Hand-over note: cordless floor cleaner for above-ground pools

I visited a firm that supplies accessories to a large maker of above-ground pools. The pool maker reopens the contract every year. Our customer therefore wants bought-in parts in standard sizes from more than one source, and performance it can show at each renewal. It needs a cordless pool cleaning robot, 50,000 a year.

What it must do:
- Clean floors of up to 50 m² on one charge, running for 75 minutes, and turn back at the walls by itself. Owners want to vary its path.
- Climb floor slopes of up to 10 degrees.
- Take in everything from 0.2 mm sand to grit and leaves 6 mm thick, and hold 0.5 kg of wet dirt.
- Work to IP68 at 1.5 m depth, in chlorinated water of up to 35 °C.
- Be lifted out with a hook on a pole. Full of water, it pulls 80 N at the lifting point. The water should run out and the dirt stay in.
- Open for emptying and rinsing without tools.
- Keep a 12 mm test finger away from moving blades, also when it is open.

What it must fit:
- A carton 380 x 380 x 270 mm inside, ready to use.
- No more than 4 kg, dry.
- The customer's charger: 8.4 V, 1.5 A, constant current then constant voltage, with a 5.5 x 2.1 mm barrel plug. A full charge may take five hours.

Owners are not technical. The machine will be dropped into the water, dragged over sand and left in the sun beside the pool.

On our side: we are a plastics moulder with an assembly line. The line has screwdrivers and small hand presses, but no plastic welding. Our presses mould one material at a time.

**Design reasoning**

**1. Forces under water**

I estimate the flooded weight at 5.5 N. A 10 degree slope then asks 5.5 × sin 10° = 0.96 N. A full load of pure sand adds about 3 N, and the demand rises to 1.5 N. Lifting puts 80 N on the handle. At 1.5 m the sealed parts see 15 kPa.

**2. One pump sucks and drives**

Driven wheels look natural. But two driven wheels carry about half the weight, and at an assumed friction of 0.3 on a slimy liner they grip with 0.3 × 2.75 = 0.8 N. They slip on the slope, and each driven shaft needs seals. The pump must move water anyway, so its outflow pushes the robot and the wheels only roll.

I expect 70 l/min at 4.5 kPa. Through an outlet of 27 × 29.6 mm that is 1.46 m/s, and the thrust is 1.17 kg/s × 1.46 = 1.7 N.

The impeller is 41 mm across with four straight blades, so it pumps alike in both directions. With the seals it needs about 0.078 N m at 2,200 rpm. A 755-size motor gives 0.09 N m continuously, and its own bearings carry the impeller.

**3. The motor's direction chooses the outlet**

A servo-turned nozzle needs a second sealed shaft. Instead a loose cup with one window surrounds the impeller. The swirl turns it 212 degrees between two stops: about 9 mN m at half speed, against 0.2 mN m of friction. A hinged flap covers each outlet.

**4. The handle feels the wall**

The broad handle swings 18 degrees each way. Drag leans it back during a run; at a wall it comes upright and the controller reverses the pump. A magnet on the handle's pivot is read through the pod's wall, so no hole is needed. Two springs centre the handle. After a minute without a wall the pump reverses anyway.

**5. Weight low down**

The sealed pod floats, so it carries two sintered weights of about 130 g and three steel plates of 90 g, 530 g in all. Without that 5.2 N the robot would weigh 0.3 N, and trapped air would float it.

With air under the cap I count on only 4 N. About the leading wheel, 4 × 139.5 = 558 N mm holds the robot down. The jet, 146.5 mm up, tips it with 1.7 × 146.5 = 249 N mm.

**6. Steering without a motor**

The end wheels stand 0.6 mm higher than the side wheels. The jet rocks the robot onto the leading one, and the trailing one hangs 1.2 mm clear. Each end fork turns 20 degrees either way by hand and is held by a rubber ring. At 4 degrees the radius is 139.5 / tan 4° = 2.0 m. Different settings at the two ends make the way back differ from the way out.

**7. Taking dirt in and keeping it**

- Two inlets, 108 × 14 mm, are offset 30 mm to opposite sides and together sweep 168 mm.
- A TPE scraper hangs 2 mm above the floor outside each inlet. The leading one folds and lets about 7 mm pass; the trailing one holds dirt under its inlet.
- Silicone flaps close the inlets when suction stops.
- Foam and a 180 micron mesh lie across the tray, under the pump.
- Drain flaps are sucked shut at work and open on lifting, with the same mesh behind them.

**8. One sealed pod**

Motor, battery and board share an ABS pod closed by ten screws on an O-ring. A welded pod would need equipment we lack and would lock the battery in. Two lip seals in series, greased between, run on the motor's hardened shaft. An aluminium disc carries heat from the motor's face into the lid, which the pump's flow washes.

The charger fixes two lithium-ion cells in series; two such pairs of 3.0 Ah cells in parallel give 7.4 V and 6.0 Ah. Every lead stays inside the pod and plugs into the board, with 60 mm spare on those to the housing. Two stainless probes stop the motor out of water.

**9. The path of the 80 N**

- Handle, PC: taken as a beam on feet 187 mm apart, 80 × 187 / 4 = 3,740 N mm. The 2.6 mm web alone, 38 mm deep, sees 6 MPa.
- Axles, 5 mm stainless: 40 N each, 11 mm from the outer support on a 37.7 mm span, gives 25 MPa.
- The pod's eight lugs press up against the dome's bosses, so their screws only clamp. Four latches take the load from dome to tray, at most 20 N each if they share it evenly.

**Making 50,000 a year**

- Injection moulding in steel tools: tray, cap, pod, pump deck and drain frames in ABS; dome, handle and pivots in PC, for knocks; forks, wheels, latches, latch pins, jet flaps and diverter in acetal, which slides when wet; axle pins in PA6-GF30; impeller in PP-GF30. Walls need draft, and snap pins are moulded lying down so that their slits follow the pull.
- Filter frame: PP moulded over the cut mesh, which needs only one plastic.
- Scrapers: separate TPE mouldings, each in one piece with its spindle, since we can't mould two materials together.
- Port plug: pressed silicone.
- Control board: two-layer FR4, surface mounted on one side, with the connectors' pins soldered through holes.
- Die cut: foam, meshes, silicone flaps and battery pad.
- Metal: stamped trim plates and motor disc, sintered weights, cold-headed axles, coiled springs.
- Bought: motor, battery pack, seals, O-rings, switch, socket, magnets, connectors, flap pins cut from 2.5 mm rod, washers and stainless screws.

**Assembly and service**

1. Press the shaft seals into the lid. Screw the disc to the motor, both to the lid, then the board.
2. Fit button, socket, probes and plug to the housing, then weights, battery, pad and trim plates. Plug in the leads, close the pod and test it for leaks.
3. Add pump deck, impeller, springs, pivots and axles.
4. Hang the diverter in the cap, screw the cap to the dome, pin the flaps, screw in the pod and fit the handle.
5. Fit the tray's flaps, drains, scrapers and wheels. Lay in foam and filter, set the top on and pin the latches.

The owner opens four latches, lifts the top and rinses the filter. For a new battery, the handle's two screws, eight pod screws, ten lid screws and the trim plates' two screws come out.

**Check against the brief**

- Carton: met, 321 × 342 × 237 mm in 380 × 380 × 270 mm.
- Mass: met, 3.3 kg of 4 kg.
- 75 minutes: to be tested. A new pack should give 44.4 Wh × 0.9 / 26 W = 92 minutes, and it falls short once it has lost 19% of its capacity. Cells of 2.6 Ah would give 80 minutes and fall short after losing 6%, for half an hour less on the charger. For how many seasons does the buyer need the 75 minutes?
- 50 m²: to be tested. At an estimated 0.2 m/s it sweeps 0.2 × 0.168 × 4,500 = 151 m², but the path is left to the walls.
- Turning at walls: to be tested. Spring and drag must balance.
- Varying the path: met, by turning the end forks up to 20 degrees either way.
- 10 degrees: to be tested. The slope leaves 0.7 N of thrust for drag when empty, but only 0.2 N when full of sand. Drag and rolling friction must be worked out against that; if they exceed it, the jet needs more thrust.
- 0.2 to 6 mm dirt: to be tested. The 0.18 mm mesh and the 7 mm under the folded scraper suit it, but round the pod only the foam's edge closes a gap of about 0.6 mm. If sand passes there, the filter frame needs a lip against the pod.
- 0.5 kg of dirt: to be tested, for flow as the filter loads.
- IP68 at 1.5 m: to be tested, with worn shaft seals too.
- 35 °C water: to be tested. I estimate the motor 31 K above the pool.
- Lifting at 80 N: the handle's web at 6 MPa and the axles at 25 MPa are far below yield, about 60 MPa for PC and 200 MPa for 316 stainless; the handle's feet, the pod's ABS arms, the dome's bosses and the latches' hold are to be tested. Draining is to be tested.
- Opening without tools: met, by four hand latches; the filter then lifts out.
- Drops, sand, sun and chlorine: to be tested.
- Performance to show at each renewal: not shown yet; it needs measured run time, area and pick-up.
- Test finger: met for 12 mm. Gaps are about 10 mm at the intake guard and at most 8.4 mm in the outlets.
- Charger: met for voltage, current and plug; the time is to be tested. It is 6.0 / 1.5 = 4 h plus the final taper, about four and a half hours, and a taper of an hour would use up the five allowed.
- Standard bought parts: missed for the motor, whose long ground shaft with flats and thread is a special order. Will the buyer take this motor if two makers supply it? If not, a stock motor's short shaft needs an extension that the seals can run on, still to be worked out. The other parts are stock, but a second maker for each is still to be listed. The probes are flanged M4 button heads (ISO 7380-2). Their 9.4 mm flange bears on 26 mm² of ABS, where a special 12 mm one would have 70, so their seal nuts get only 0.18 N m. Plain 2.9 mm screws on 9 mm washers hold the rubber, the scrapers and the diverter. At the drains the washers would leave a 9.5 mm screw 4.7 mm in the frame, so these are 13 mm long and reach 8.2 mm in. The flap pins are cut from stainless rod. The probes' torque, the drain screws' grip and the pins' press fit are to be tested.

Two weak spots stay open. The inlets stop 86 mm short of the rim and the scrapers 74 mm, so a strip along the wall relies on stray flow. In a round 50 m² pool that is 25 × 0.086 = 2.2 m²: does the buyer accept it? If not, the inlets must move nearer the rim. The cap's crown has no vent, so some air stays in and costs about 1.4 N of weight.

The model that follows has no stock motor, no wider sweep and no vent in the cap. To do next:

1. Before release, time a run and a charge.
2. Before release, try the hold of the probes, the drain screws and the flap pins.
3. Before release, settle the motor and the strip along the wall with the buyer, and add the vent.

design.py (build123d, millimetres) builds the pieces and their assembly, and ends with product, the parts list, where each made piece names the folder of its shop programs. Its other words: bodies: what moves as one, the first standing still; joins: how the copies of a body hold; joints: a tree, each at 0 in the pose drawn; after: joints that move first; holds_by: the pair that keeps a setting, or hand, or load; lifts_off: kept on by its weight, or free to be pulled out; stops: copies that meet at the end of a range; rolls: how it runs on the floor; springs: their two ends; cables: drawn only; order: each copy with the way it comes from, and how far; show: about six seconds of the product at work; comes_out: pulls right out; along: threaded on before the wire is fixed; limbs: a latch, tab or flap that bends as part of its piece; yearly: how many are made in a year; spec: the ratings, loads, sizes and flows of such a product; drives: what moves each axis; tools: tool points with their payload. Part 1 of 3:

FILE: design.py
"""Cordless pool floor cleaner. One reversing pump sucks through the tray and drives the robot by a jet from either end of the cap.
y runs along the jets, x along the handle's pivot; the big shells are drawn where they stand."""
from functools import cache
from math import atan2, copysign, cos, degrees, hypot, radians, sin, sqrt, tan

from build123d import *


DRAFT, FINE_DRAFT = 1.0, 0.6
SHELL, WALL, THIN_WALL = 3.5, 3.0, 2.5  # tray and dome, inner pieces, covers
PLAY = 0.3
SMALL, LARGE = 2.9, 3.5  # thread-forming screws
PILOT, PC_EASE = {SMALL: 2.3, LARGE: 2.8}, 0.15  # 0.8 d in ABS, 0.85 d in PC
CLEAR = {SMALL: 3.3, LARGE: 3.9}
BOSS = {SMALL: 6.6, LARGE: 8.0}
HEAD_ROOM = {SMALL: 6.4, LARGE: 7.6}
WASHER, SPIGOT_D, RUBBER_SQUEEZE = (9, 3.2, 0.8), 5.8, 0.17  # a screw's washer that holds rubber bottoms on a spigot

# Rim
BODY_R, FLAT_X, CORNER_R = 171, 160.5, 12
JOINT_Z, BAND_Z, LIP_Z = 61, 51, 64
LIP_T, LEAD_IN, LEAD_ANGLE = 2.2, 2, 30  # lip and dome's edge together catch a top that is set down 2.5 aside

# Tray
BOWL_R, BOWL_FOOT_R, BOWL_CORNER_R, BILGE_R, BILGE_AT = 157, 155.5, 6, 20, (136.5, 31)
FLOOR_Z, SUMP_Z, SUMP_X, LEDGE_Z = 17, 15, 92, JOINT_Z - SHELL
RAMP_Y, RAMP_R, RAMP_ANGLE, RAMP_BLEND = 127.5, 450, 40, 10
ARCH_HALF, SIDE_ARCH_X, ARCH_FLARE = 30.5, 116, 1
WELL_R, WELL_MOUTH_R = 61, 55
INLET_X, INLET_Y, INLET_LENGTH, INLET_WIDTH, INLET_Z, NOZZLE_Z = -30, -77.5, 108, 14, 32, 9
INLET_SCREWS = [(INLET_X + way * 34, -94) for way in (-1, 1)]
DRAIN_X, DRAIN_Y, DRAIN_SLOT, DRAIN_SLOTS, DRAIN_PITCH = 70, -80, (3.6, 22), 7, 5.2
DRAIN_BARS = [DRAIN_X + (k - (DRAIN_SLOTS - 1) / 2) * DRAIN_PITCH for k in range(DRAIN_SLOTS)]
DRAIN_WIDTH = (DRAIN_SLOTS - 1) * DRAIN_PITCH + DRAIN_SLOT[0]
DRAIN_SCREWS = [(DRAIN_X + i * 12, DRAIN_Y + j * 20.5) for j in (1, -1) for i in (-1, 1)]  # the first two hold the flap too
SCREEN, SCREEN_Z, SCREEN_BOSS = (44, 50), FLOOR_Z + THIN_WALL, 11.2
VALVE_T, STRAP_T = 1.5, 2
VALVE_SPIGOT, STRAP_SPIGOT = (round(t * (1 - RUBBER_SQUEEZE), 2) for t in (VALVE_T, STRAP_T))
BLADE_X, BLADE_Y, BLADE_LENGTH, BLADE_Z, BLADE_T = -22, -97, 136, 2, 2.4
SPINDLE_D, CRADLE, CRADLE_HALF, BLADE_HEEL, BLADE_SWING = 3, 3.3, 4.6, 5, 54.5
BLADE_AXIS_Z, BLADE_HINGES = FLOOR_Z - CRADLE / 2, (-58, 0, 58)
BLADE_SCREWS = [(BLADE_X + x, BLADE_Y - 4.3) for x in BLADE_HINGES]

# Wheels and forks
WHEEL_AT, WHEEL_R, DRUM_R, WHEEL_HALF, DRUM_FROM, TREAD_FROM, TREAD_TO = 139.5, 25, 21, 11.5, -7.5, 5.8, 9.4
WHEEL_PIN_D, LATCH_PIN_D, PIN_STEP, AXLE_HEAD_D, LATCH_HEAD_D = 5, 4, 0.9, 12, 5
FORK_GAP, FORK_HALF, FORK_R, FORK_TOP, FORK_PLATE = 12, 15.8, 20, LEDGE_Z - PLAY, 3.6
STEM_D, STEM_TOP, STEM_SLIT, BARB_D, COLLAR_D = 9, 86, 2.2, 10.4, 13.4
TOWER_TOP, TOWER_D, TOWER_FOOT_D, TOWER_NECK = 78.5, 15, 20, 73
PEG_R, PEG_D, PEG_ARC, STEER = 16, 3.4, 9, 20
FRICTION_RING, FRICTION_GROOVE = (16, 2.5), (3, 1.7)
PLATFORM_R, PLATFORM_H, TOWER_STEP = 27, 0.6, (23.5, 1.8)
END_LIFT = 0.6  # the end wheels stand this much higher than the side wheels
PIN_SLIT, SLIT_ROOT = {WHEEL_PIN_D: 1.6, LATCH_PIN_D: 1.3}, 0.9  # at the tip and at the root

# Latches
LATCH_ANGLES = (-45, 45, 135, 225)
LATCH_R, LATCH_Z, LATCH_HALF, KNUCKLE_R, LATCH_TOP, LATCH_OPEN = 167, 42.5, 13.5, 4.5, 68, 194
LUG_HALF, LATCH_BACK = 17.5, 1.7
NICHE_R, NICHE_BACK, NICHE_Z, CATCH_Z, CATCH_EDGE, RIDGE = 16.5, 149, 71, 64.8, 168.7, 0.6
GRID_FROM, GRID_TO, GRID_PITCH, GRID_HOLE, GRID_COUNT = 156.5, 163.2, 1.6, 1, (4, 14)

# Filter
FILTER_Z, FILTER_TOP, MESH_T, FOAM_T = 65.5, 68, 0.3, 5
FILTER_RING_R, FILTER_RING_TOP, FILTER_RIB, FILTER_RIM = 71, FILTER_TOP + 3, 8, 7
MESH_LAP, FOAM_HOLE_R, FOAM_INSET = 6, 59.9, 2.6

# Dome
CROWN_R, CROWN_AT, SHOULDER_R, COLLAR_Z = 116, (71, 9), 14, 124.5
GROOVE_HALF, GROOVE_DEPTH, FLARE_Y, FLARE_R = 5, 2.5, 106, 28
SKIRT_R, SKIRT_END_Y, SKIRT_SIDE_X, SKIRT_HALF = 153.5, 103.5, 115.5, 0.9
POCKET_X, POCKET_HALF = 119, 29.5
VENT = (3, 7)  # a slot in each groove, at the crown of a wheel bay
VENTS = [(a, r + 3.7) for a, r in zip((0, 90, 180, 270), 2 * (SKIRT_SIDE_X, SKIRT_END_Y))]  # angle, radius
THROAT_R, POST_R, POST_Z = 50, 62, 148
CAP_SCREWS = [(POST_R * cos(radians(a)), POST_R * sin(radians(a))) for a in LATCH_ANGLES]
LUG_R, LUG_Z, LUG_D = 84, 99, 14
POD_SCREWS = [(LUG_R * cos(radians(a)), LUG_R * sin(radians(a))) for a in LATCH_ANGLES] + [(i * 92, j * 33) for i in (1, -1) for j in (1, -1)]

# Cap and jet flaps
CAP_R, CAP_WAIST, CAP_SHOULDER, CAP_EDGE, CAP_TOP = 77.5, (73.2, 140), (70.3, 161), (65.5, 166.5), 173.5
CAP_BLEND = 3
FLAP_Y, FLAP_Z, FLAP_LEAN, FLAP_OPEN = 74.4, 165.6, 21, 80
FLAP_HALF, FLAP_LENGTH, FLAP_T, FLAP_HEEL, FLAP_PIN = 15.8, 36, 2.5, 4.5, (2.5, 38)
FLAP_PIN_SEAT = FLAP_PIN[0] - 0.03
JET_HALF, JET_Z, JET_TOP = 13.5, 131.7, 161.3
VANE_PITCH, VANE_TO = 10, 60

# Handle: half of its outer and inner edge, and its ribs as (point below, point above), all points (x, z)
HANDLE_OUTER = [(0, 236.5), (26, 235.6), (52, 232.5), (84, 224), (98, 214), (106, 200), (109, 185), (106.3, 165), (101.6, 146), (100, 126)]
HANDLE_INNER = [(0, 198.3), (25, 197.6), (50, 195), (70, 187), (80, 176), (85.2, 160), (86.8, 143), (87, 126)]
HANDLE_RIBS = [((0, 200), (0, 235)), ((24, 199), (26.5, 234)), ((48.5, 197), (52.3, 231)), ((70.3, 188.5), (83.4, 222.6))]
HANDLE_DEPTH, HANDLE_TOP_DEPTH, HANDLE_BEAD = 4.5, 3.6, 3.2
FOOT_X, FOOT_Z, FOOT_SCREW_Z, TONGUE, SOCKET = 93.5, 124, 114.7, (11, 8.6), (16.6, 14)
PIVOT_Z, AXLE_D, HUB_D, HUB_FROM, HUB_TO, HANDLE_SWING = 96, 5, 10.4, 67, 102.8, 18
ROCKER_X, ROCKER_ARM, SPRING = 74.5, 10, (7, 0.6)
MAGNET, MAGNET_AT, CUP_Z, MAGNET_Z = (8, 5), (66, -11), 102, 103.5
AXLE_WASHER, AXLE_RECESS = (12, 5.3, 1), (2.1, 0.5, 1.2)  # recess: reach, half width, depth

# Pod
POD_R, POD_Z, POD_WALL, SEAL_Z, FLANGE_R = 60.5, FLOOR_Z + SHELL + PLAY, 3.6, 89, 64
POD_FLOOR = POD_Z + POD_WALL
POD_RING, RING_SEAT = (118, 3), (3.8, 2.35)
EAR_R, EAR_D, BAND_R, BAND_FROM, BAND_TO = 68.5, 12.6, 66.5, 86, 96
EAR_ANGLES = (16, 45, 90, 135, 164, 196, 225, 270, 315, 344)
LID_SCREWS = [(EAR_R * cos(radians(a)), EAR_R * sin(radians(a))) for a in EAR_ANGLES]
HAT_R, HAT_Z, LID_FLAT_R, LID_TOP = 60, 110, 39, 118
ARM_X, ARM_HALF, ARM_FLOOR, ARM_TOP, ARM_WEB_X = 107, 25, 84, 102, 80.5
ARM_RIB_X, ARM_RIB_Y, ARM_RIB_Z = 105, 27.5, 95

# Pump
MOTOR_D, MOTOR_LENGTH, SHAFT_D, MOTOR_PILOT, MOTOR_HOLES, MOTOR_THREAD = 42.2, 60, 5, (17.5, 4.5), 29, 4  # 755-size motor face
CEILING_Z, MOUNT_R, MOUNT_T, MOUNT_BOSS_Z = LID_TOP - WALL, 36, 3, 124
MOTOR_Z = CEILING_Z - MOUNT_T
PILOT_SEAT_Z = MOTOR_Z + MOTOR_PILOT[1] + 0.2
MOUNT_SCREWS = [(28 * cos(radians(a)), 28 * sin(radians(a))) for a in (0, 120, 240)]
LIP_SEAL, GLAND_TOP = (SHAFT_D, 12, 4), 126.5
NOSE_D, NOSE_FLATS, NOSE_THREAD, NOSE_ANGLE = 4, 3, 3, 20  # the shaft's end is thinner than the seals' lips, which ride up its cone
CONE_Z, NOSE_TOP, SHAFT_TOP = 131, 144, 150
NOSE_Z = CONE_Z + (SHAFT_D - NOSE_D) / 2 / tan(radians(NOSE_ANGLE))
DECK_Z, EYE_R, GUARD_BARS = 132, 18, 24
DECK_SCREWS = [(34 * cos(radians(a)), 34 * sin(radians(a))) for a in (60, 180, 300)]
DECK_SEAT_Z = 126.5
IMPELLER_R, IMPELLER_TOP, BLADES, BLADE_GAP = 20.5, 158.5, 4, 1
DIVERTER_TOP, OVERSHOOT, WINDOW, STOP_R, STOP_ARC, STOP_LAP = 163, 16, 33, 36, 10, (1.6, 4.4)
JOURNAL_D, JOURNAL_Z, JOURNAL_TOP, END_PLAY, RIM_GAP = 6.6, 160, 170, 0.4, 1.5
DIVERTER_SWING = 180 + 2 * OVERSHOOT

# Electrics
BOARD_R, BOARD_HOLE_R, BOARD_Z, BOARD_T = 54, 22.5, 103, 1.6
BOARD_SCREWS = [(47 * cos(radians(a)), 47 * sin(radians(a))) for a in (55, 180, 310)]  # unevenly spaced, so that the board fits one way only
CELL_D, PACK = 18.5, (74, 69, 19)  # four 18650 cells side by side
PAD_T, PAD_SQUEEZED = 3, 2
TRIM_Z, TRIM_T, TRIM_PLATES, TRIM_R, TRIM_HOLE_R, TRIM_NOTCH = POD_FLOOR + PACK[2] + PAD_SQUEEZED, 2, 3, 55, 27, (24, 38)
TRIM_SCREWS = [(way * 45, 0) for way in (1, -1)]
BALLAST_R, BALLAST_HOLE, BALLAST_H = 55, 9.2, TRIM_Z - POD_FLOOR
BUTTON_AT, JACK_AT, TETHER_AT, PROBES = (0, -45.5), (0, 43.5), (21, 43.5), [(way * 18, -43.5) for way in (1, -1)]
PORT_D, PORT_Z, PROBE_D, PROBE_RING, PROBE_SEAT = 13, POD_Z - 4, 4, 1.5, 1.25
PROBE_FLANGE, PROBE_WASHER, PROBE_NUT = 9.4, (12, 4.3, 1), 2
TAG_Z, TAG_T, TAG_REACH, TAG_HEIGHT = POD_FLOOR + PROBE_WASHER[2] + PROBE_NUT, 0.6, 8, 10
SOCKETS = {"Battery": (-14, 42, 3), "Motor": (-30, 0, 2), "Charge": (8, 44, 2), "Button": (6, -44, 4), "Probe": (-12, -44, 2)}  # x, y, ways
PITCH = {"Battery": 3.96, "Motor": 3.96, "Charge": 2.5, "Button": 2.5, "Probe": 2.5}  # JST VH and XH
PLUG_HEIGHT, HALL_AT = 13, (50.5, MAGNET_AT[1])


# ---------------------------------------------------------------- features that moulded pieces share

def cone(d0, z0, d1, z1, x=0, y=0):
    """A round feature, d0 across at z0 and d1 at z1."""
    foot = Plane((x, y, z0), x_dir=(1, 0, 0), z_dir=(0, 0, z1 - z0))
    return Solid.make_cylinder(d0 / 2, abs(z1 - z0), foot) if d0 == d1 else Solid.make_cone(d0 / 2, d1 / 2, abs(z1 - z0), foot)


def boss(d, root, tip, x=0, y=0, draft=DRAFT):
    """A drafted boss or core pin, d across at its tip."""
    return cone(d + 2 * abs(tip - root) * tan(radians(draft)), root, d, tip, x, y)


def pilot(size, mouth, floor, x=0, y=0, ease=0):
    """The cored hole of a thread-forming screw, with its lead-in. It is true at half its depth, and its floor is wider than the screw's core."""
    way, d, taper = 1 if floor > mouth else -1, PILOT[size] + ease, abs(floor - mouth) * tan(radians(0.5))
    return cone(d + taper, mouth, d - taper, floor, x, y).fuse(cone(size + 0.2, mouth, d - 0.1, mouth + way * 0.8, x, y))


def drafted(sketch, root, tip, draft=DRAFT):
    """A sketch drawn from root, where it is true, to tip, with its sides leaning in."""
    solids = []
    for face in sketch.faces():
        prism = Solid.extrude(Pos(0, 0, root) * face, (0, 0, tip - root))
        sides = [f for f in prism.faces() if abs(f.normal_at().Z) < 0.5]
        solids.append(prism.draft(sides, Plane((0, 0, root), z_dir=(0, 0, tip - root)), draft) if draft else prism)
    return solids[0] if len(solids) == 1 else Compound(solids)


def outline(points, r=0):
    """A polygon with its corners rounded."""
    with BuildSketch() as sketch:
        with BuildLine():
            Polyline(*points, close=True)
        make_face()
        if r:
            fillet(sketch.vertices(), r)
    return sketch.sketch


def oblong(x0, x1, y0, y1, r=0):
    return outline([(x0, y0), (x1, y0), (x1, y1), (x0, y1)], r)


def pad(x0, x1, y0, y1, root, tip, r=0, draft=DRAFT):
    """A drafted rib, block or pocket, true at its root."""
    return drafted(oblong(x0, x1, y0, y1, r), root, tip, draft)


def turned(points, arc=360):
    """A section (r, z) revolved about z, evenly to both sides of +x."""
    with BuildPart() as part:
        with BuildSketch(Plane.XZ):
            add(outline(points))
        revolve(axis=Axis.Z, revolution_arc=arc)
    return part.part.solid().rotate(Axis.Z, -arc / 2 if arc < 360 else 0)


def across(points, half, draft=0):
    """A section (x, z) drawn to both sides of y = 0."""
    with BuildPart() as part:
        add([drafted(outline(points), 0, way * half, draft) for way in (1, -1)] if draft else drafted(outline(points), -half, half, 0))
    return part.part.solid().rotate(Axis.X, 90)


def along_x(solid, y=0, z=0):
    """A feature drawn along z, laid along x."""
    return Pos(0, y, z) * solid.rotate(Axis.Y, 90)


def grown(sketch, by):
    return Face(sketch.face().outer_wire().offset_2d(by, kind=Kind.INTERSECTION)) if by else sketch.face()


BOTH_ENDS = (Rot(0, 0, 0), Rot(0, 0, 180))
AT_LATCHES = [Rot(0, 0, a) for a in LATCH_ANGLES]
AT_WHEELS = [Rot(0, 0, a) * Pos(WHEEL_AT, 0, END_LIFT if a % 180 else 0) for a in (0, 90, 180, 270)]


# ---------------------------------------------------------------- outlines in plan

def rim(inset=0):
    """The edge of tray and dome: a circle with a flat over each side wheel."""
    with BuildSketch() as sketch:
        Circle(BODY_R - inset)
        Rectangle(2 * (FLAT_X - inset), 2 * BODY_R + 2, mode=Mode.INTERSECT)
        fillet(sketch.vertices(), CORNER_R - inset)
    return sketch.sketch


def lobed(radius, end_notch, side_notch, corner):
    """A circle with a notch at each wheel."""
    with BuildSketch() as sketch:
        Circle(radius)
        with Locations(*BOTH_ENDS):
            add([end_notch, side_notch], mode=Mode.SUBTRACT)
        fillet([v for v in sketch.vertices() if abs(hypot(v.X, v.Y) - radius) < 0.01], corner)
    return sketch.sketch


@cache
def bowl_outline(radius=BOWL_R, flare=0):
    half = ARCH_HALF + flare
    end = oblong(-half, half, WHEEL_AT - half, 2 * WHEEL_AT, half - 1)
    return lobed(radius, end, oblong(SIDE_ARCH_X - flare, 2 * WHEEL_AT, -half, half, 14 + flare), BOWL_CORNER_R)


@cache
def skirt_outline():
    """The line on which the dome's inner skirt presses the filter."""
    end = outline([(-31, SKIRT_END_Y), (31, SKIRT_END_Y), (48, 220), (-48, 220)], 30)
    side = outline([(SKIRT_SIDE_X, -30), (200, -60), (200, 60), (SKIRT_SIDE_X, 30)], 8)
    return lobed(SKIRT_R, end, side, 14)


# ---------------------------------------------------------------- tray

def ramps(inset):
    """The room under the bowl's floor, which rises at each end along a wide arc."""
    floor, knee, run = FLOOR_Z + inset, RAMP_R - inset * tan(radians(RAMP_ANGLE / 2)), 55
    with BuildPart() as ramp:
        with BuildSketch(Plane.XZ) as section:
            start = RAMP_R - RAMP_Y - 1
            add(outline([(start, 0), (knee + run, 0), (knee + run, floor + run * tan(radians(RAMP_ANGLE))), (knee, floor), (start, floor)]))
            fillet([v for v in section.vertices() if abs(v.X - knee) < 0.01], RAMP_BLEND - inset)
        revolve(axis=Axis.Z, revolution_arc=40)
    with BuildPart() as room:
        add([end * Pos(0, RAMP_Y - RAMP_R, 0) * ramp.part.rotate(Axis.Z, 70) for end in BOTH_ENDS])
    return room.part


def bowl(inset):
    """The dirt bowl: ramped at both ends, between two round-bilged sumps that lie a little deeper."""
    reach = BODY_R + 10
    levels = [(bowl_outline(BOWL_FOOT_R, ARCH_FLARE), -inset, SUMP_Z + inset), (bowl_outline(), -0.8 * inset, FILTER_Z if inset else LEDGE_Z)]
    with BuildPart() as hull:
        add(Solid.make_loft([Pos(0, 0, z) * grown(plan, by).outer_wire() for plan, by, z in levels], ruled=True))
        with BuildSketch(Plane.XZ):
            with Locations(BILGE_AT):
                Circle(BILGE_R - inset)
            add([oblong(0, BILGE_AT[0], 0, COLLAR_Z), outline([BILGE_AT, (BILGE_AT[0] + BILGE_R - inset, BILGE_AT[1]), (reach, COLLAR_Z), (BILGE_AT[0], COLLAR_Z)])])
        revolve(axis=Axis.Z, mode=Mode.INTERSECT)
        add(ramps(inset) & pad(-SUMP_X - inset, SUMP_X + inset, -reach - 2, reach + 2, SUMP_Z - 1, FILTER_Z), mode=Mode.SUBTRACT)
    return hull.part


def inlet(grow=0):
    return oblong(INLET_X - INLET_LENGTH / 2 - grow, INLET_X + INLET_LENGTH / 2 + grow, INLET_Y - INLET_WIDTH / 2 - grow, INLET_Y + INLET_WIDTH / 2 + grow, 3 + grow)


def peg(play=0, gap=0):
    """A fork's curved peg, or the slot that lets it swing by play each way."""
    with BuildSketch() as sketch:
        SlotArc(Edge.make_circle(PEG_R, start_angle=-PEG_ARC - play, end_angle=PEG_ARC + play), PEG_D + gap)
    return sketch.sketch


def pin_holes(d, reach, inside):
    """The two holes of a snap pin: a wide one under its head, and a narrow one for its neck, with a lead-in at the far cheek's inner face."""
    wide, narrow = d / 2 + 0.05, (d - PIN_STEP) / 2 + 0.05
    return turned([(0, reach), (wide, reach), (wide, -inside), (narrow, -inside - 0.7), (narrow, -reach), (0, -reach)])


def screen_outline(grow=0):
    return oblong(DRAIN_X - SCREEN[0] / 2 - grow, DRAIN_X + SCREEN[0] / 2 + grow, DRAIN_Y - SCREEN[1] / 2 - grow, DRAIN_Y + SCREEN[1] / 2 + grow, 5 + grow)


def platform(at):
    """The low round step on which a tower stands."""
    with BuildSketch() as sketch:
        with Locations((at.position.X, at.position.Y)):
            Circle(PLATFORM_R)
        add(rim(SHELL + 4), mode=Mode.INTERSECT)
        add(grown(bowl_outline(), 3), mode=Mode.SUBTRACT)
    return drafted(sketch.sketch, JOINT_Z, JOINT_Z + PLATFORM_H + at.position.Z)


@cache
def make_tray():
    with BuildPart() as tray:
        # ledge, rim band and the lip that centres the dome
        add(drafted(rim(), JOINT_Z, BAND_Z))
        add(drafted(rim(SHELL), BAND_Z, LEDGE_Z), mode=Mode.SUBTRACT)
        lip = drafted(rim(SHELL + PLAY), JOINT_Z, LIP_Z - LEAD_IN, 0) + drafted(rim(SHELL + PLAY), LIP_Z - LEAD_IN, LIP_Z, LEAD_ANGLE)
        add(lip - drafted(rim(SHELL + PLAY + LIP_T), JOINT_Z, LIP_Z, -DRAFT))
        with PolarLocations(0, 4):
            add(pad(FLAT_X - 10, BODY_R, -10, 10, LIP_Z + 1, JOINT_Z), mode=Mode.SUBTRACT)
        for angle, edge in ((0, FLAT_X), (90, BODY_R), (180, FLAT_X), (270, BODY_R)):
            with Locations(Rot(0, 0, angle)):
                foot, tip = oblong(edge - GROOVE_DEPTH + PLAY, edge - 0.1, -4.4, 4.4), oblong(edge - 1.1, edge - 0.2, -3, 3)
                add(Solid.make_loft([Pos(0, 0, JOINT_Z) * foot.wire(), Pos(0, 0, LIP_Z + 1) * tip.wire()], ruled=True))  # tapered tongue in the dome's groove
        # bowl, with the upstand that carries the filter
        add([bowl(0), drafted(bowl_outline(), JOINT_Z, FILTER_Z, FINE_DRAFT)])
        add(bowl(SHELL), mode=Mode.SUBTRACT)
        # well for the pod; the foam lies over it, so that what seeps up it is strained too
        floor, foam = FLOOR_Z + SHELL, FILTER_Z - FOAM_T
        add(turned([(WELL_R, floor), (WELL_R + 3.6, floor), (WELL_R + 3, foam), (WELL_R + 1.2, foam), (WELL_R + 0.6, foam - 1)]))
        add(cone(2 * WELL_MOUTH_R, floor, 2 * WELL_MOUTH_R + 1, FLOOR_Z), mode=Mode.SUBTRACT)
        with Locations(*AT_LATCHES):
            add(pad(WELL_R + 2, WELL_R + 12, -1.2, 1.2, floor, foam, draft=FINE_DRAFT))  # foam rest
        ribs = [Rot(0, 0, a + b) * pad(BOWL_R - 16, BOWL_R, -1.2, 1.2, SUMP_Z, foam, draft=FINE_DRAFT) for a in LATCH_ANGLES for b in (-25, 0, 25)]
        add(bowl(SHELL / 2) & Compound(ribs))  # ribs that stiffen the wall and carry the foam's edge
        with Locations(*BOTH_ENDS):
            # inlet nozzle and its chimney
            add([drafted(inlet(THIN_WALL + 0.4), floor - 1, INLET_Z), drafted(inlet(THIN_WALL + 0.4), floor - 1, NOZZLE_Z)])
            add(drafted(inlet(), INLET_Z, NOZZLE_Z, -DRAFT), mode=Mode.SUBTRACT)
            add([f for at in INLET_SCREWS for f in (boss(WASHER[0] - 0.4, floor, INLET_Z, *at), boss(SPIGOT_D, INLET_Z, INLET_Z + VALVE_SPIGOT, *at))])
            add([pilot(SMALL, INLET_Z + VALVE_SPIGOT, floor, *at) for at in INLET_SCREWS], mode=Mode.SUBTRACT)
            # cradles for the blade's spindle, each closed by a screw's washer
            for x, y in BLADE_SCREWS:
                add([pad(x - CRADLE_HALF, x + CRADLE_HALF, y0, y1, FLOOR_Z, FLOOR_Z - CRADLE, 0.8) for y0, y1 in ((y - 3.3, BLADE_Y - CRADLE / 2), (BLADE_Y + CRADLE / 2, BLADE_Y + CRADLE / 2 + 2))])
                add(boss(BOSS[SMALL], floor, floor + 6.5, x, y))
                add(pilot(SMALL, FLOOR_Z - CRADLE, floor + 4, x, y), mode=Mode.SUBTRACT)
            # drain grating, with a seat for its screen; the sumps lie lower and keep the sand off it
            add(drafted(screen_outline(0.2), SCREEN_Z, floor, -5), mode=Mode.SUBTRACT)
            add([pad(x - DRAIN_SLOT[0] / 2, x + DRAIN_SLOT[0] / 2, DRAIN_Y - DRAIN_SLOT[1] / 2, DRAIN_Y + DRAIN_SLOT[1] / 2, SCREEN_Z, FLOOR_Z, 1, -DRAFT) for x in DRAIN_BARS], mode=Mode.SUBTRACT)
            add([boss(SPIGOT_D, FLOOR_Z, FLOOR_Z - VALVE_SPIGOT, *at) for at in DRAIN_SCREWS])
            add([boss(SMALL + 0.2, FLOOR_Z - VALVE_SPIGOT, SCREEN_Z, *at) for at in DRAIN_SCREWS], mode=Mode.SUBTRACT)
        # towers for the fork stems, each with a guard behind the stem's head
        add([platform(at) for at in AT_WHEELS])
        with Locations(*AT_WHEELS[1::2]):
            add(cone(2 * FORK_R + 3, LEDGE_Z - END_LIFT, 2 * FORK_R + 2, LEDGE_Z), mode=Mode.SUBTRACT)  # raised seat of an end fork
        with Locations(*AT_WHEELS[::2]):
            add(turned([(11.2, LEDGE_Z), (11.5, FORK_TOP), (13.3, FORK_TOP), (13.6, LEDGE_Z)]))  # ring on which a side fork bears
        with Locations(*AT_WHEELS):
            add([cone(TOWER_FOOT_D, JOINT_Z, TOWER_D, TOWER_TOP), cone(TOWER_STEP[0], JOINT_Z, TOWER_STEP[0] - 1.5, JOINT_Z + TOWER_STEP[1])])
            add(turned([(6, TOWER_NECK), (7.9, TOWER_NECK), (7.4, STEM_TOP + 2), (6.2, STEM_TOP + 2)], 70).rotate(Axis.Z, 180) & pad(-12, 0, -3.6, 3.6, TOWER_NECK, STEM_TOP + 2))
            add(turned([(0, LEDGE_Z), (COLLAR_D / 2 + 0.7, LEDGE_Z), (COLLAR_D / 2 + 0.2, LEDGE_Z + 0.6), (COLLAR_D / 2 + 0.15, JOINT_Z + 1),
                        (STEM_D / 2 + 0.25, TOWER_NECK), (STEM_D / 2 + 0.15, TOWER_TOP), (0, TOWER_TOP)]), mode=Mode.SUBTRACT)
        for at, play in zip(AT_WHEELS, (0, STEER, 0, STEER)):
            with Locations(at * Rot(0, 0, 0 if play else 90)), Locations(*BOTH_ENDS):
                add(drafted(peg(play, 0.12), JOINT_Z + PLATFORM_H, LEDGE_Z, -DRAFT), mode=Mode.SUBTRACT)
        # latch lugs
        with Locations(*AT_LATCHES):
            add(pad(BODY_R - 8, BODY_R + 1, -NICHE_R - 5, NICHE_R + 5, LIP_Z + 1, JOINT_Z), mode=Mode.SUBTRACT)
            add([pad(CATCH_EDGE - 0.1, BODY_R + 2, -LATCH_HALF - 0.6, LATCH_HALF + 0.6, JOINT_Z, BAND_Z - 1, draft=-DRAFT),
                 pad(LATCH_R - 5, BODY_R + 2, -LATCH_HALF - 0.6, LATCH_HALF + 0.6, LEDGE_Z, BAND_Z - 1, draft=-DRAFT)], mode=Mode.SUBTRACT)
            for way in (1, -1):
                near, far = sorted((way * (LATCH_HALF + 0.15), way * (LUG_HALF + 0.2)))
                cheek = outline([(LATCH_R - 8, LEDGE_Z + 1), (LATCH_R - 4.8, LATCH_Z - 4.8), (LATCH_R + 3.8, LATCH_Z - 4.8), (LATCH_R + 4.2, LEDGE_Z + 1)])
                cheek = cheek.face().fillet_2d(3.5, cheek.face().vertices().group_by(Axis.Y)[0])
                add(drafted(cheek, -LUG_HALF - 1, LUG_HALF + 1, 0).rotate(Axis.X, 90) & pad(BOWL_R, BODY_R + 3, near, far, LEDGE_Z + 1, LATCH_Z - 6, draft=FINE_DRAFT))
            add(Pos(LATCH_R, 0, LATCH_Z) * pin_holes(LATCH_PIN_D, LUG_HALF + 1, LATCH_HALF + 0.3).rotate(Axis.X, 90), mode=Mode.SUBTRACT)
    return tray.part


# ---------------------------------------------------------------- dome

def shell(inset):
    """The dome's smooth body: one arc from rim to collar, cut by the two flats."""
    (r0, z0), crown, foot = CROWN_AT, CROWN_R - inset, JOINT_Z - bool(inset)
    wall, top = BODY_R - inset, COLLAR_Z - inset
    knee = (wall - 0.15, z0 + sqrt(crown ** 2 - (wall - 0.15 - r0) ** 2))
    collar = (r0 + sqrt(crown ** 2 - (top - z0) ** 2), top)
    with BuildPart() as body:
        with BuildSketch(Plane.XZ) as section:
            with BuildLine():
                Polyline(collar, (0, top), (0, foot), (wall, foot), knee)
                RadiusArc(knee, collar, -crown)
            make_face()
            fillet(section.vertices().sort_by_distance((*knee, 0))[0], SHOULDER_R - inset)
        revolve(axis=Axis.Z)
        add(pad(inset - FLAT_X, FLAT_X - inset, -2 * BODY_R, 2 * BODY_R, foot, COLLAR_Z + 1, draft=1.5), mode=Mode.INTERSECT)
        flats = body.faces().filter_by(GeomType.PLANE).filter_by(lambda f: abs(f.normal_at().X) > 0.9)
        fillet([e for f in flats for e in f.edges() if e.center().Z > foot + 0.5], CORNER_R - inset)
    return body.part


def grooves(grow=0):
    """Four grooves; those on the jet axis flare out under the outlets."""
    half = GROOVE_HALF + grow
    with BuildSketch() as sketch:
        with BuildSketch(mode=Mode.PRIVATE) as flare:
            add(oblong(-GROOVE_HALF - FLARE_R + 4, GROOVE_HALF + FLARE_R - 4, CAP_R - 10, FLARE_Y))
            with Locations(*[(way * (GROOVE_HALF + FLARE_R), FLARE_Y) for way in (1, -1)]):
                Circle(FLARE_R - grow, mode=Mode.SUBTRACT)
            add(oblong(-half, half, FLARE_Y, BODY_R + 10))
        with Locations(*BOTH_ENDS):
            add([flare.sketch, oblong(ARM_X, BODY_R + 10, -half, half)])
    return drafted(sketch.sketch, COLLAR_Z + 1, JOINT_Z - 3, FINE_DRAFT) - boss(2 * (CAP_R + 4.6 - grow), JOINT_Z - 4, COLLAR_Z + 2, draft=FINE_DRAFT)


def pocket(grow=0):
    """The funnel round a handle foot, from the dome's skin down to the pod's arm. The play round the pivot lets in clear water, a fourteenth of the flow."""
    def section(x1, half, outer_r, z, x0):
        face = oblong(x0 - grow, x1 + grow, -half - grow, half + grow).face()
        face = face.fillet_2d(outer_r + grow, face.vertices().group_by(Axis.X)[-1])
        return Pos(0, 0, z) * face.fillet_2d(2 + grow, face.vertices().group_by(Axis.X)[0]).outer_wire()
    web = ARM_WEB_X + THIN_WALL
    return Solid.make_loft([section(ARM_X - THIN_WALL, ARM_HALF - THIN_WALL, 3, ARM_TOP + 0.2, web), section(POCKET_X, POCKET_HALF, 26, COLLAR_Z + 3, web - 1)], ruled=True)


def niche(grow=0):
    """The arched recess over a latch; grown, the wall behind it."""
    plan = oblong(NICHE_BACK - grow, BODY_R + 40, -NICHE_R - grow, NICHE_R + grow, NICHE_R + grow - 0.5)
    floor = [(NICHE_BACK - 10, NICHE_Z - grow), (GRID_FROM - 0.35 * grow, NICHE_Z - grow), (GRID_TO - 0.45 * grow, CATCH_Z - grow), (BODY_R + 50, CATCH_Z - grow)]
    return drafted(plan, CATCH_Z - 3, COLLAR_Z - 10, -DRAFT) & across([*floor, (BODY_R + 50, COLLAR_Z), (NICHE_BACK - 10, COLLAR_Z)], 2 * NICHE_R)


def vent_z(r):
    """The middle of the wall under a groove."""
    return CROWN_AT[1] + sqrt((CROWN_R - GROOVE_DEPTH - SHELL / 2) ** 2 - (r - CROWN_AT[0]) ** 2)


@cache
def make_dome():
    under = COLLAR_Z - SHELL
    with BuildPart() as room:
        add(shell(SHELL))
        add(drafted(rim(SHELL - 1.1), JOINT_Z, JOINT_Z + LEAD_IN + 1, LEAD_ANGLE))  # lead-in for the tray's lip
        add(grooves(SHELL) - shell(SHELL + GROOVE_DEPTH), mode=Mode.SUBTRACT)
        # the skirt that presses the filter down, stepping in round each latch
        with BuildSketch(mode=Mode.PRIVATE) as skirt:
            add(grown(skirt_outline(), SKIRT_HALF))
            add(grown(skirt_outline(), -SKIRT_HALF), mode=Mode.SUBTRACT)
            with Locations(*AT_LATCHES):
                add(oblong(NICHE_BACK - 2.4, BODY_R - 8, -25, 25, 5) & oblong(0, BODY_R - 13, -30, 30))
                add(oblong(NICHE_BACK - 0.6, BODY_R, -23.2, 23.2, 3.2), mode=Mode.SUBTRACT)
        add(drafted(skirt.sketch, FILTER_TOP, COLLAR_Z, -FINE_DRAFT), mode=Mode.SUBTRACT)
        with Locations(*AT_LATCHES):
            add(niche(THIN_WALL), mode=Mode.SUBTRACT)
        with Locations(*BOTH_ENDS):
            add(pocket(THIN_WALL), mode=Mode.SUBTRACT)
        # bosses for the pod, the diagonal ones with gussets
        add([boss(BOSS[LARGE] + 0.5, COLLAR_Z, LUG_Z, *at) for at in POD_SCREWS], mode=Mode.SUBTRACT)
        with Locations(*AT_LATCHES):
            gusset = across([(-17, COLLAR_Z), (-6, LUG_Z + 4), (6, LUG_Z + 4), (17, COLLAR_Z)], 3).rotate(Axis.Z, 90)
            add(Pos(LUG_R, 0, 0) * (gusset & pad(-1.1, 1.1, -20, 20, COLLAR_Z, LUG_Z, draft=FINE_DRAFT)), mode=Mode.SUBTRACT)
            add(pad(LUG_R + 3, LUG_R + 7.5, -1, 1, COLLAR_Z, LUG_Z + 4, draft=FINE_DRAFT), mode=Mode.SUBTRACT)
        # ribbed ring under the collar
        with Locations(Rot(0, 0, 90), Rot(0, 0, -90)):
            add(turned([(70, COLLAR_Z), (70.3, under - 7), (72.1, under - 7), (72.4, COLLAR_Z)]) & pad(28, CAP_R, -CAP_R, CAP_R, COLLAR_Z, under - 8), mode=Mode.SUBTRACT)
        with Locations(*[Rot(0, 0, side + a) for side in (90, 270) for a in (-60, -30, -15, 15, 30, 60)]):
            add(pad(71, 75.5, -0.9, 0.9, COLLAR_Z, under - 6), mode=Mode.SUBTRACT)
    with BuildPart() as dome:
        add(shell(0))
        add(grooves() - shell(GROOVE_DEPTH), mode=Mode.SUBTRACT)
        add(turned([(CAP_R + PLAY, COLLAR_Z - 1), (CAP_R + 3.2, COLLAR_Z - 1), (CAP_R + 2.4, COLLAR_Z + 1.5), (CAP_R + 0.7, COLLAR_Z + 1.5)]))  # bead round the cap
        add(pad(-23, 23, -BODY_R, BODY_R, COLLAR_Z + 3, COLLAR_Z), mode=Mode.SUBTRACT)
        add(room.part, mode=Mode.SUBTRACT)
        with Locations(*BOTH_ENDS):
            add(pocket(), mode=Mode.SUBTRACT)
        with Locations(*AT_LATCHES):
            add([niche(), pad(CATCH_EDGE, BODY_R + 3, -LATCH_HALF - 0.6, LATCH_HALF + 0.6, CATCH_Z + 1, JOINT_Z - 1)], mode=Mode.SUBTRACT)
            add(across([(LATCH_R - 1.4, CATCH_Z), (LATCH_R + 0.7, CATCH_Z + RIDGE), (LATCH_R + 1, CATCH_Z + RIDGE), (CATCH_EDGE - 0.1, CATCH_Z)], LATCH_HALF - 1))  # snap ridge
            # half-round vent and grid, which let the air out from under the rim
            add(drafted(oblong(NICHE_BACK + 0.8, BODY_R + 20, -NICHE_R + 0.8, NICHE_R - 0.8, NICHE_R - 1.3) & oblong(0, GRID_FROM - 2, -20, 20), NICHE_Z, NICHE_Z - THIN_WALL, 3), mode=Mode.SUBTRACT)
            add(pad(GRID_FROM - 1.7, GRID_FROM - 0.2, -12.5, 12.5, NICHE_Z, NICHE_Z + 0.9, 0.5, 10))  # bead between them
            with Locations(((GRID_FROM + GRID_TO) / 2, 0, 0)), GridLocations(GRID_PITCH, GRID_PITCH, *GRID_COUNT):
                add(cone(GRID_HOLE, NICHE_Z, GRID_HOLE, JOINT_Z), mode=Mode.SUBTRACT)
        # the wheel bays' air leaves just outside the skirt, so the suction space stays shut
        for angle, r in VENTS:
            with Locations(Rot(0, 0, angle)):
                add([pad(r - VENT[0] / 2, r + VENT[0] / 2, -VENT[1] / 2, VENT[1] / 2, vent_z(r), vent_z(r) + way * SHELL, 1.2, -DRAFT) for way in (1, -1)], mode=Mode.SUBTRACT)
        # throat for the pump deck and hollow posts for the cap
        add(cone(2 * THROAT_R, COLLAR_Z, 2 * THROAT_R + 1, under), mode=Mode.SUBTRACT)
        add([boss(11.4, COLLAR_Z, POST_Z, *at) for at in CAP_SCREWS])
        add([boss(HEAD_ROOM[LARGE] - 0.4, under, POST_Z - WALL, *at) for at in CAP_SCREWS], mode=Mode.SUBTRACT)
        add([boss(CLEAR[LARGE], POST_Z - WALL, POST_Z, *at) for at in CAP_SCREWS], mode=Mode.SUBTRACT)
        add([pilot(LARGE, LUG_Z, LUG_Z + 19, *at, PC_EASE) for at in POD_SCREWS], mode=Mode.SUBTRACT)
    return dome.part


# ---------------------------------------------------------------- cap and jet flaps

def on_flap(down, out, opened=0):
    """A point of a flap as (distance from the centre, z): so far down its plate and out from its back."""
    a = radians(FLAP_LEAN + opened)
    return FLAP_Y + down * sin(a) + out * cos(a), FLAP_Z - down * cos(a) + out * sin(a)


def cap_body(inset):
    with BuildPart() as body:
        with BuildSketch(Plane.XZ) as section:
            with BuildLine():
                foot, shoulder, edge = (CAP_R - inset, COLLAR_Z), (CAP_SHOULDER[0] - inset, CAP_SHOULDER[1] - 0.4 * inset), (CAP_EDGE[0] - 0.45 * inset, CAP_EDGE[1] - 0.95 * inset)
                ThreePointArc(foot, (CAP_WAIST[0] - inset, CAP_WAIST[1] - 0.2 * inset), shoulder)
                Line(shoulder, edge)
                crown = (6, CAP_TOP - inset)
                TangentArc(crown, edge, tangent=(1, 0))
                Polyline(crown, (0, CAP_TOP - inset), (0, COLLAR_Z), foot)
            make_face()
            if not inset:
                fillet([section.vertices().sort_by_distance((*corner, 0))[0] for corner in (shoulder, edge)], CAP_BLEND)
        revolve(axis=Axis.Z)
    return body.part


def jet_mouth():
    return along_x(pad(-JET_TOP, -JET_Z, -JET_HALF, JET_HALF, on_flap(FLAP_LENGTH + 3, 0)[0], 62, 1, FINE_DRAFT))


def outlet_plan(inset=0):
    return drafted(outline([(58, inset - 21.5), (93, inset - 18.3), (93, 18.3 - inset), (58, 21.5 - inset)]), COLLAR_Z, CAP_TOP, FINE_DRAFT)


AT_JETS = (Rot(0, 0, -90), Rot(0, 0, 90))


def stop(half, width):
    """A curved rib that takes the diverter's knock end on, half degrees to each side of +x."""
    with BuildSketch() as sketch:
        Circle(STOP_R + width / 2)
        Circle(STOP_R - width / 2, mode=Mode.SUBTRACT)
        add(outline([(0, 0), *[(2 * STOP_R, way * 2 * STOP_R * tan(radians(half))) for way in (-1, 1)]]), mode=Mode.INTERSECT)
    return sketch.sketch

@cache
def make_cap():
    heel_y, heel_z = on_flap(-FLAP_HEEL, 0, FLAP_OPEN)
    with BuildPart() as room:
        add(cap_body(THIN_WALL))
        # pump chamber with a duct to each outlet
        with BuildSketch(mode=Mode.PRIVATE) as walls:
            Circle(THROAT_R + 2)
            Rectangle(2 * JET_HALF + 5, 2 * CAP_R)
            Rectangle(2 * JET_HALF + 1.4, 2 * CAP_R + 2, mode=Mode.SUBTRACT)
            with GridLocations(VANE_PITCH, 0, 2, 1):
                Rectangle(1.6, 2 * VANE_TO)  # two vanes straighten each jet and keep fingers out
            Circle(THROAT_R + 0.2, mode=Mode.SUBTRACT)
            with Locations(*BOTH_ENDS):
                add(oblong(JET_HALF, JET_HALF + 4, VANE_TO - 4, VANE_TO), mode=Mode.SUBTRACT)  # slit that lets the air out of the cap's side
        add(drafted(walls.sketch, COLLAR_Z + 0.1, CAP_TOP, -FINE_DRAFT), mode=Mode.SUBTRACT)
        add(turned([(THROAT_R + 0.1, JET_TOP), (THROAT_R + 2.1, JET_TOP), (THROAT_R + 2.5, CAP_TOP), (THROAT_R - 0.2, CAP_TOP)]), mode=Mode.SUBTRACT)  # lintel over the ducts
        add([boss(BOSS[LARGE] - 0.6, CAP_TOP, POST_Z, *at) for at in CAP_SCREWS], mode=Mode.SUBTRACT)
        # spindle for the diverter, with a shoulder and a lead-in
        add([boss(JOURNAL_D + 3, CAP_TOP, JOURNAL_TOP), boss(JOURNAL_D, JOURNAL_TOP, JOURNAL_Z + 0.5, draft=0.5), cone(JOURNAL_D, JOURNAL_Z + 0.5, JOURNAL_D - 0.6, JOURNAL_Z)], mode=Mode.SUBTRACT)
        with Locations(Rot(0, 0, 180)):
            add(drafted(stop(90 - OVERSHOOT - STOP_ARC, 2.4), DIVERTER_TOP + STOP_LAP[0], CAP_TOP, -FINE_DRAFT), mode=Mode.SUBTRACT)
    with BuildPart() as cap:
        add(cap_body(0))
        with Locations(*AT_JETS):
            # outlet block, whose cheeks rise into the hinge lugs
            side = [(63, COLLAR_Z + 0.3), (CAP_R - 3, COLLAR_Z + 0.3), on_flap(FLAP_LENGTH + 3, FLAP_T), on_flap(-3.4, FLAP_T), on_flap(-4.8, 1.2), on_flap(-4.8, -2), (63, CAP_EDGE[1] - 0.5)]
            block = across(side, 25) & outlet_plan()
            add(block - pad(55, FLAP_Y, -FLAP_HALF - PLAY - 0.1, FLAP_HALF + PLAY + 0.1, heel_z, CAP_TOP, draft=-DRAFT))
            # seat of the flap, trough of its barrel and the step that stops its heel
            lip = on_flap(FLAP_LENGTH + 0.3, 0)
            seat = [lip, (lip[0] + 10, lip[1] - 0.3), (lip[0] + 10, CAP_TOP), (heel_y - 1.6, CAP_TOP), (heel_y - 1.4, heel_z), (FLAP_Y, heel_z), on_flap(0, 0)]
            add(across(seat, FLAP_HALF + PLAY), mode=Mode.SUBTRACT)
            add(Pos(FLAP_Y, 0, FLAP_Z) * cone(2 * (FLAP_T + PLAY), -FLAP_HALF - PLAY, 2 * (FLAP_T + PLAY), FLAP_HALF + PLAY).rotate(Axis.X, 90), mode=Mode.SUBTRACT)
            add(Pos(FLAP_Y, 0, FLAP_Z) * cone(FLAP_PIN_SEAT, -25, FLAP_PIN_SEAT, 25).rotate(Axis.X, 90), mode=Mode.SUBTRACT)
            add(jet_mouth(), mode=Mode.SUBTRACT)
            # cheeks and sill are cored from below
            hollow = across([(64, COLLAR_Z), (on_flap(FLAP_LENGTH, -2)[0], COLLAR_Z), on_flap(FLAP_LENGTH - 0.5, -2), on_flap(4.5, -2), (64, on_flap(4.5, -2)[1])], 25) & outlet_plan(1.8)
            add(hollow - pad(60, 95, -JET_HALF - 1.9, JET_HALF + 1.9, JET_Z - 2.2, CAP_TOP, draft=-0.5) - pad(60, CAP_R, -JET_HALF - 1.9, JET_HALF + 1.9, JET_Z, COLLAR_Z - 1, draft=0.5), mode=Mode.SUBTRACT)
        add(room.part, mode=Mode.SUBTRACT)
        add([pilot(LARGE, POST_Z, POST_Z + 15, *at) for at in CAP_SCREWS], mode=Mode.SUBTRACT)
        add(pilot(SMALL, JOURNAL_Z, CAP_TOP - THIN_WALL), mode=Mode.SUBTRACT)
    return cap.part


def flap_bore(way, beyond=1):
    return along_x(boss(FLAP_PIN[0] + 0.2, way * (FLAP_HALF + beyond), 0, draft=FINE_DRAFT))


@cache
def make_jet_flap():
    """Drawn flat: the hinge is the x axis, the plate hangs toward -y with its face up."""
    with BuildPart() as flap:
        add(pad(-FLAP_HALF, FLAP_HALF, -FLAP_LENGTH, 0, 0, FLAP_T, 0.8))
        add(along_x(cone(2 * FLAP_T - 0.1, 0.1 - FLAP_HALF, 2 * FLAP_T - 0.1, FLAP_HALF - 0.1)))
        with Locations(*[(way * (FLAP_HALF - 2.8), 0, 0) for way in (1, -1)]):
            add(pad(-2.8, 2.8, -1, FLAP_HEEL, 0, FLAP_T, 0.8))  # heels
        add([flap_bore(way) for way in (1, -1)], mode=Mode.SUBTRACT)
    return flap.part


# ---------------------------------------------------------------- handle

def arch(inset, down=0):
    """The handle's outline in its own plane, drawn in by inset."""
    edges = []
    for half, way in ((HANDLE_OUTER, -1), (HANDLE_INNER, 1)):
        curve = Edge.make_spline([(-x, z) for x, z in half[:0:-1]] + half)
        spots = [k / 40 for k in range(41)]
        points = [curve.position_at(t) + Vector(-curve.tangent_at(t).Y, curve.tangent_at(t).X) * way * inset for t in spots]
        for k in (0, -1):
            points[k] = Vector(points[k].X, half[-1][1] - down)
        edges.append(Edge.make_spline(points, parameters=spots))
    return Wire([edges[0], Edge.make_line(edges[0] @ 1, edges[1] @ 1), edges[1], Edge.make_line(edges[1] @ 0, edges[0] @ 0)])


@cache
def make_handle():
    """Drawn flat, as it lies in its mould: y is up in the robot."""
    web = 1.3
    with BuildPart() as handle:
        for way in (1, -1):
            add(Solid.make_loft([arch(0), Pos(0, 0, way * HANDLE_DEPTH) * arch(0.5)], ruled=True))
        foot, top = HANDLE_OUTER[-1][1] + 10, HANDLE_OUTER[0][1] + 1
        for way in (1, -1):
            taper = [(foot, way * HANDLE_DEPTH), (top, way * HANDLE_TOP_DEPTH), (top, way * 2 * HANDLE_DEPTH), (foot, way * 2 * HANDLE_DEPTH)]
            add(across(taper, BODY_R).rotate(Axis.Z, 90), mode=Mode.SUBTRACT)
        with BuildPart(mode=Mode.PRIVATE) as panels:
            for way in (1, -1):
                add(Solid.make_loft([Pos(0, 0, way * web) * arch(HANDLE_BEAD, -2), Pos(0, 0, way * (HANDLE_DEPTH + 0.1)) * arch(HANDLE_BEAD - 0.5, -1.8)], ruled=True))
            for side, ((x0, y0), (x1, y1)) in [(1, rib) for rib in HANDLE_RIBS] + [(-1, rib) for rib in HANDLE_RIBS[1:]]:
                rib = outline([(side * x0 - 1.2, y0 - 1), (side * x0 + 1.2, y0 - 1), (side * x1 + 1.2, y1 + 1), (side * x1 - 1.2, y1 + 1)])
                add([drafted(rib, 0, way * (HANDLE_TOP_DEPTH - 0.3), 6) for way in (1, -1)], mode=Mode.SUBTRACT)
        add(panels.part, mode=Mode.SUBTRACT)
        with Locations((FOOT_X, 0, 0), (-FOOT_X, 0, 0)):
            # collar, and the cored tongue that goes into a pivot's socket
            collar = drafted(oblong(-9, 9, -7, 7, 5), -FOOT_Z - 4, 1 - FOOT_Z, 0).rotate(Axis.X, 90)
            for way in (1, -1):
                add(collar & pad(-10, 10, FOOT_Z, FOOT_Z + 3, 0, way * 8, draft=FINE_DRAFT))
                add(pad(-TONGUE[0] / 2, TONGUE[0] / 2, PIVOT_Z + 8, FOOT_Z + 1, 0, way * TONGUE[1] / 2, 1.5))
                add([pad(-2.2, 2.2, y0, y1, way * TONGUE[1] / 2, way * web, 1, 3) for y0, y1 in ((PIVOT_Z + 10.3, FOOT_SCREW_Z - 3.8), (FOOT_SCREW_Z + 3.8, FOOT_Z - 1))], mode=Mode.SUBTRACT)
                add(boss(PILOT[SMALL] + PC_EASE, way * TONGUE[1] / 2, 0, 0, FOOT_SCREW_Z, 0.5), mode=Mode.SUBTRACT)
    return handle.part


TOE = (15, 20)
FOOT_SCREW_Y = -SOCKET[1] / 2 - 0.7


def toe(y):
    """A point of a pivot's toe, which lies flat on the floor of the pod's arm at the end of the handle's swing."""
    return y, PIVOT_Z - (PIVOT_Z - ARM_FLOOR - abs(y) * sin(radians(HANDLE_SWING))) / cos(radians(HANDLE_SWING))


def hub_bore(end):
    return along_x(boss(AXLE_D + 0.2, end, (HUB_FROM + HUB_TO) / 2, draft=FINE_DRAFT), 0, PIVOT_Z)


def magnet_arm():
    """In plan, the magnet's cup and the bridge that holds it close to the pod's wall."""
    with BuildSketch() as sketch:
        with Locations(MAGNET_AT):
            Circle(MAGNET[0] / 2 + 1.4)
        add(oblong(MAGNET_AT[0], ROCKER_X - 1.5, MAGNET_AT[1] - 2, MAGNET_AT[1] + 2))
    return sketch.sketch


@cache
def make_pivot():
    """Socket for a handle foot on a long hub; two toes stop it, and the rocker carries the spring on one side and the magnet on the other.
    Both pivots have a magnet, so either fits the sensor's side."""
    with BuildPart() as pivot:
        with Locations((FOOT_X, 0, 0)):
            half, (inner, outer) = SOCKET[0] / 2, TOE
            keel = across([toe(-outer - 1), toe(-inner), toe(inner), toe(outer + 1), (outer + 1, FOOT_Z), (-outer - 1, FOOT_Z)], half + 1).rotate(Axis.Z, 90)
            add([pad(-half, half, -outer, outer, PIVOT_Z, PIVOT_Z + THIN_WALL, 1), keel & pad(-half, half, -outer, outer, PIVOT_Z, ARM_FLOOR, 1)])
            add(pad(WALL - half, half - WALL, WALL - outer, outer - WALL, ARM_FLOOR, PIVOT_Z, 1), mode=Mode.SUBTRACT)
        add(along_x(cone(HUB_D, HUB_FROM, HUB_D, HUB_TO), 0, PIVOT_Z))
        with Locations((FOOT_X, 0, 0)):
            add(pad(-SOCKET[0] / 2, SOCKET[0] / 2, -SOCKET[1] / 2, SOCKET[1] / 2, PIVOT_Z, FOOT_Z, 4, FINE_DRAFT))
            add(Pos(0, 0, FOOT_SCREW_Z) * cone(BOSS[SMALL] + 1, 0, BOSS[SMALL], -FOOT_SCREW_Y).rotate(Axis.X, 90))
            add(pad(-TONGUE[0] / 2 - 0.35, TONGUE[0] / 2 + 0.35, -TONGUE[1] / 2 - 0.22, TONGUE[1] / 2 + 0.22, FOOT_Z, PIVOT_Z + 5.5, 0.5, 0.5), mode=Mode.SUBTRACT)
            add(Pos(0, 0, FOOT_SCREW_Z) * cone(SMALL + 0.2, -9, SMALL + 0.2, 9).rotate(Axis.X, 90), mode=Mode.SUBTRACT)  # driven with the handle leant to its stop
        with Locations((ROCKER_X, 0, 0)):
            add([pad(-4, 4, 0, ROCKER_ARM + 4, PIVOT_Z, PIVOT_Z + WALL, 3), pad(-1.7, 1.7, MAGNET_AT[1] - 2.6, 0, PIVOT_Z, MAGNET_Z + 2, 1)])
            add(boss(SPRING[0] - 2.6, PIVOT_Z, PIVOT_Z - 2, 0, ROCKER_ARM, 10))
        add([drafted(magnet_arm(), CUP_Z, MAGNET_Z + 1), boss(MAGNET[0] + 2.5, MAGNET_Z + 1, MAGNET_Z + MAGNET[1], *MAGNET_AT)])
        add(boss(MAGNET[0] + 0.1, MAGNET_Z + MAGNET[1], MAGNET_Z, *MAGNET_AT), mode=Mode.SUBTRACT)
        add([hub_bore(end) for end in (HUB_FROM, HUB_TO)], mode=Mode.SUBTRACT)
    return pivot.part


AXLE_FROM, CLIP_X = HAT_R + 2, HUB_TO + PLAY
AXLE_LENGTH, CLIP_GROOVE = ARM_X + 0.1 + AXLE_WASHER[2] - AXLE_FROM, (CLIP_X - AXLE_FROM, CLIP_X - AXLE_FROM + 0.75)
AXLE_PROFILE = [(0, 0), (AXLE_D / 2 - 0.5, 0), (AXLE_D / 2, 0.5), (AXLE_D / 2, AXLE_LENGTH), (4.3, AXLE_LENGTH), (4.3, AXLE_LENGTH + 1.4), (3.5, AXLE_LENGTH + 2.2), (0, AXLE_LENGTH + 2.2)]
AXLE_CROSS = [(x * cos(radians(a)) - y * sin(radians(a)), x * sin(radians(a)) + y * cos(radians(a))) for a in (0, 90, 180, 270) for x, y in ((AXLE_RECESS[0], -AXLE_RECESS[1]), AXLE_RECESS[:2], 2 * AXLE_RECESS[1:2])]


@cache
def make_handle_axle():
    r = AXLE_D / 2
    with BuildPart() as axle:
        add(turned(AXLE_PROFILE))
        add(turned([(2, CLIP_GROOVE[0]), (r + 1, CLIP_GROOVE[0]), (r + 1, CLIP_GROOVE[1]), (2, CLIP_GROOVE[1])]), mode=Mode.SUBTRACT)  # groove for a DIN 6799 clip, size 4
        add(drafted(outline(AXLE_CROSS), AXLE_PROFILE[-1][1], AXLE_PROFILE[-1][1] - AXLE_RECESS[2], 0), mode=Mode.SUBTRACT)
    return axle.part


# ---------------------------------------------------------------- wheels, forks, latches

@cache
def make_wheel():
    """A narrow tread beside a wider drum, cored from both sides; its axis is z."""
    crown, web, bore = (TREAD_FROM + TREAD_TO) / 2, THIN_WALL, WHEEL_PIN_D / 2 + 0.3
    with BuildPart() as wheel:
        with BuildSketch(Plane.XZ) as section:
            add(outline([(bore, -WHEEL_HALF), (bore + 2.4, -WHEEL_HALF), (bore + 2.6, 0), (DRUM_R - 2.5, 0), (DRUM_R - 2.35, DRUM_FROM), (DRUM_R - 0.25, DRUM_FROM), (DRUM_R, TREAD_FROM), (WHEEL_R - 0.05, TREAD_FROM),
                         (WHEEL_R, crown), (WHEEL_R - 0.05, TREAD_TO), (DRUM_R - 1.8, TREAD_TO), (DRUM_R - 2, web), (bore + 2.6, web), (bore + 2.4, WHEEL_HALF), (bore, WHEEL_HALF), (bore - 0.17, crown)]))
            fillet([v for v in section.vertices() if abs(v.X - WHEEL_R + 0.05) < 0.01 or (v.Y > TREAD_TO - 0.01 and v.X > DRUM_R - 2)], 1.5)
        revolve(axis=Axis.Z)
        with PolarLocations(0, 6):
            add(pad(4, DRUM_R - 2, -0.9, 0.9, 0, DRUM_FROM + 1, draft=FINE_DRAFT))
    return wheel.part
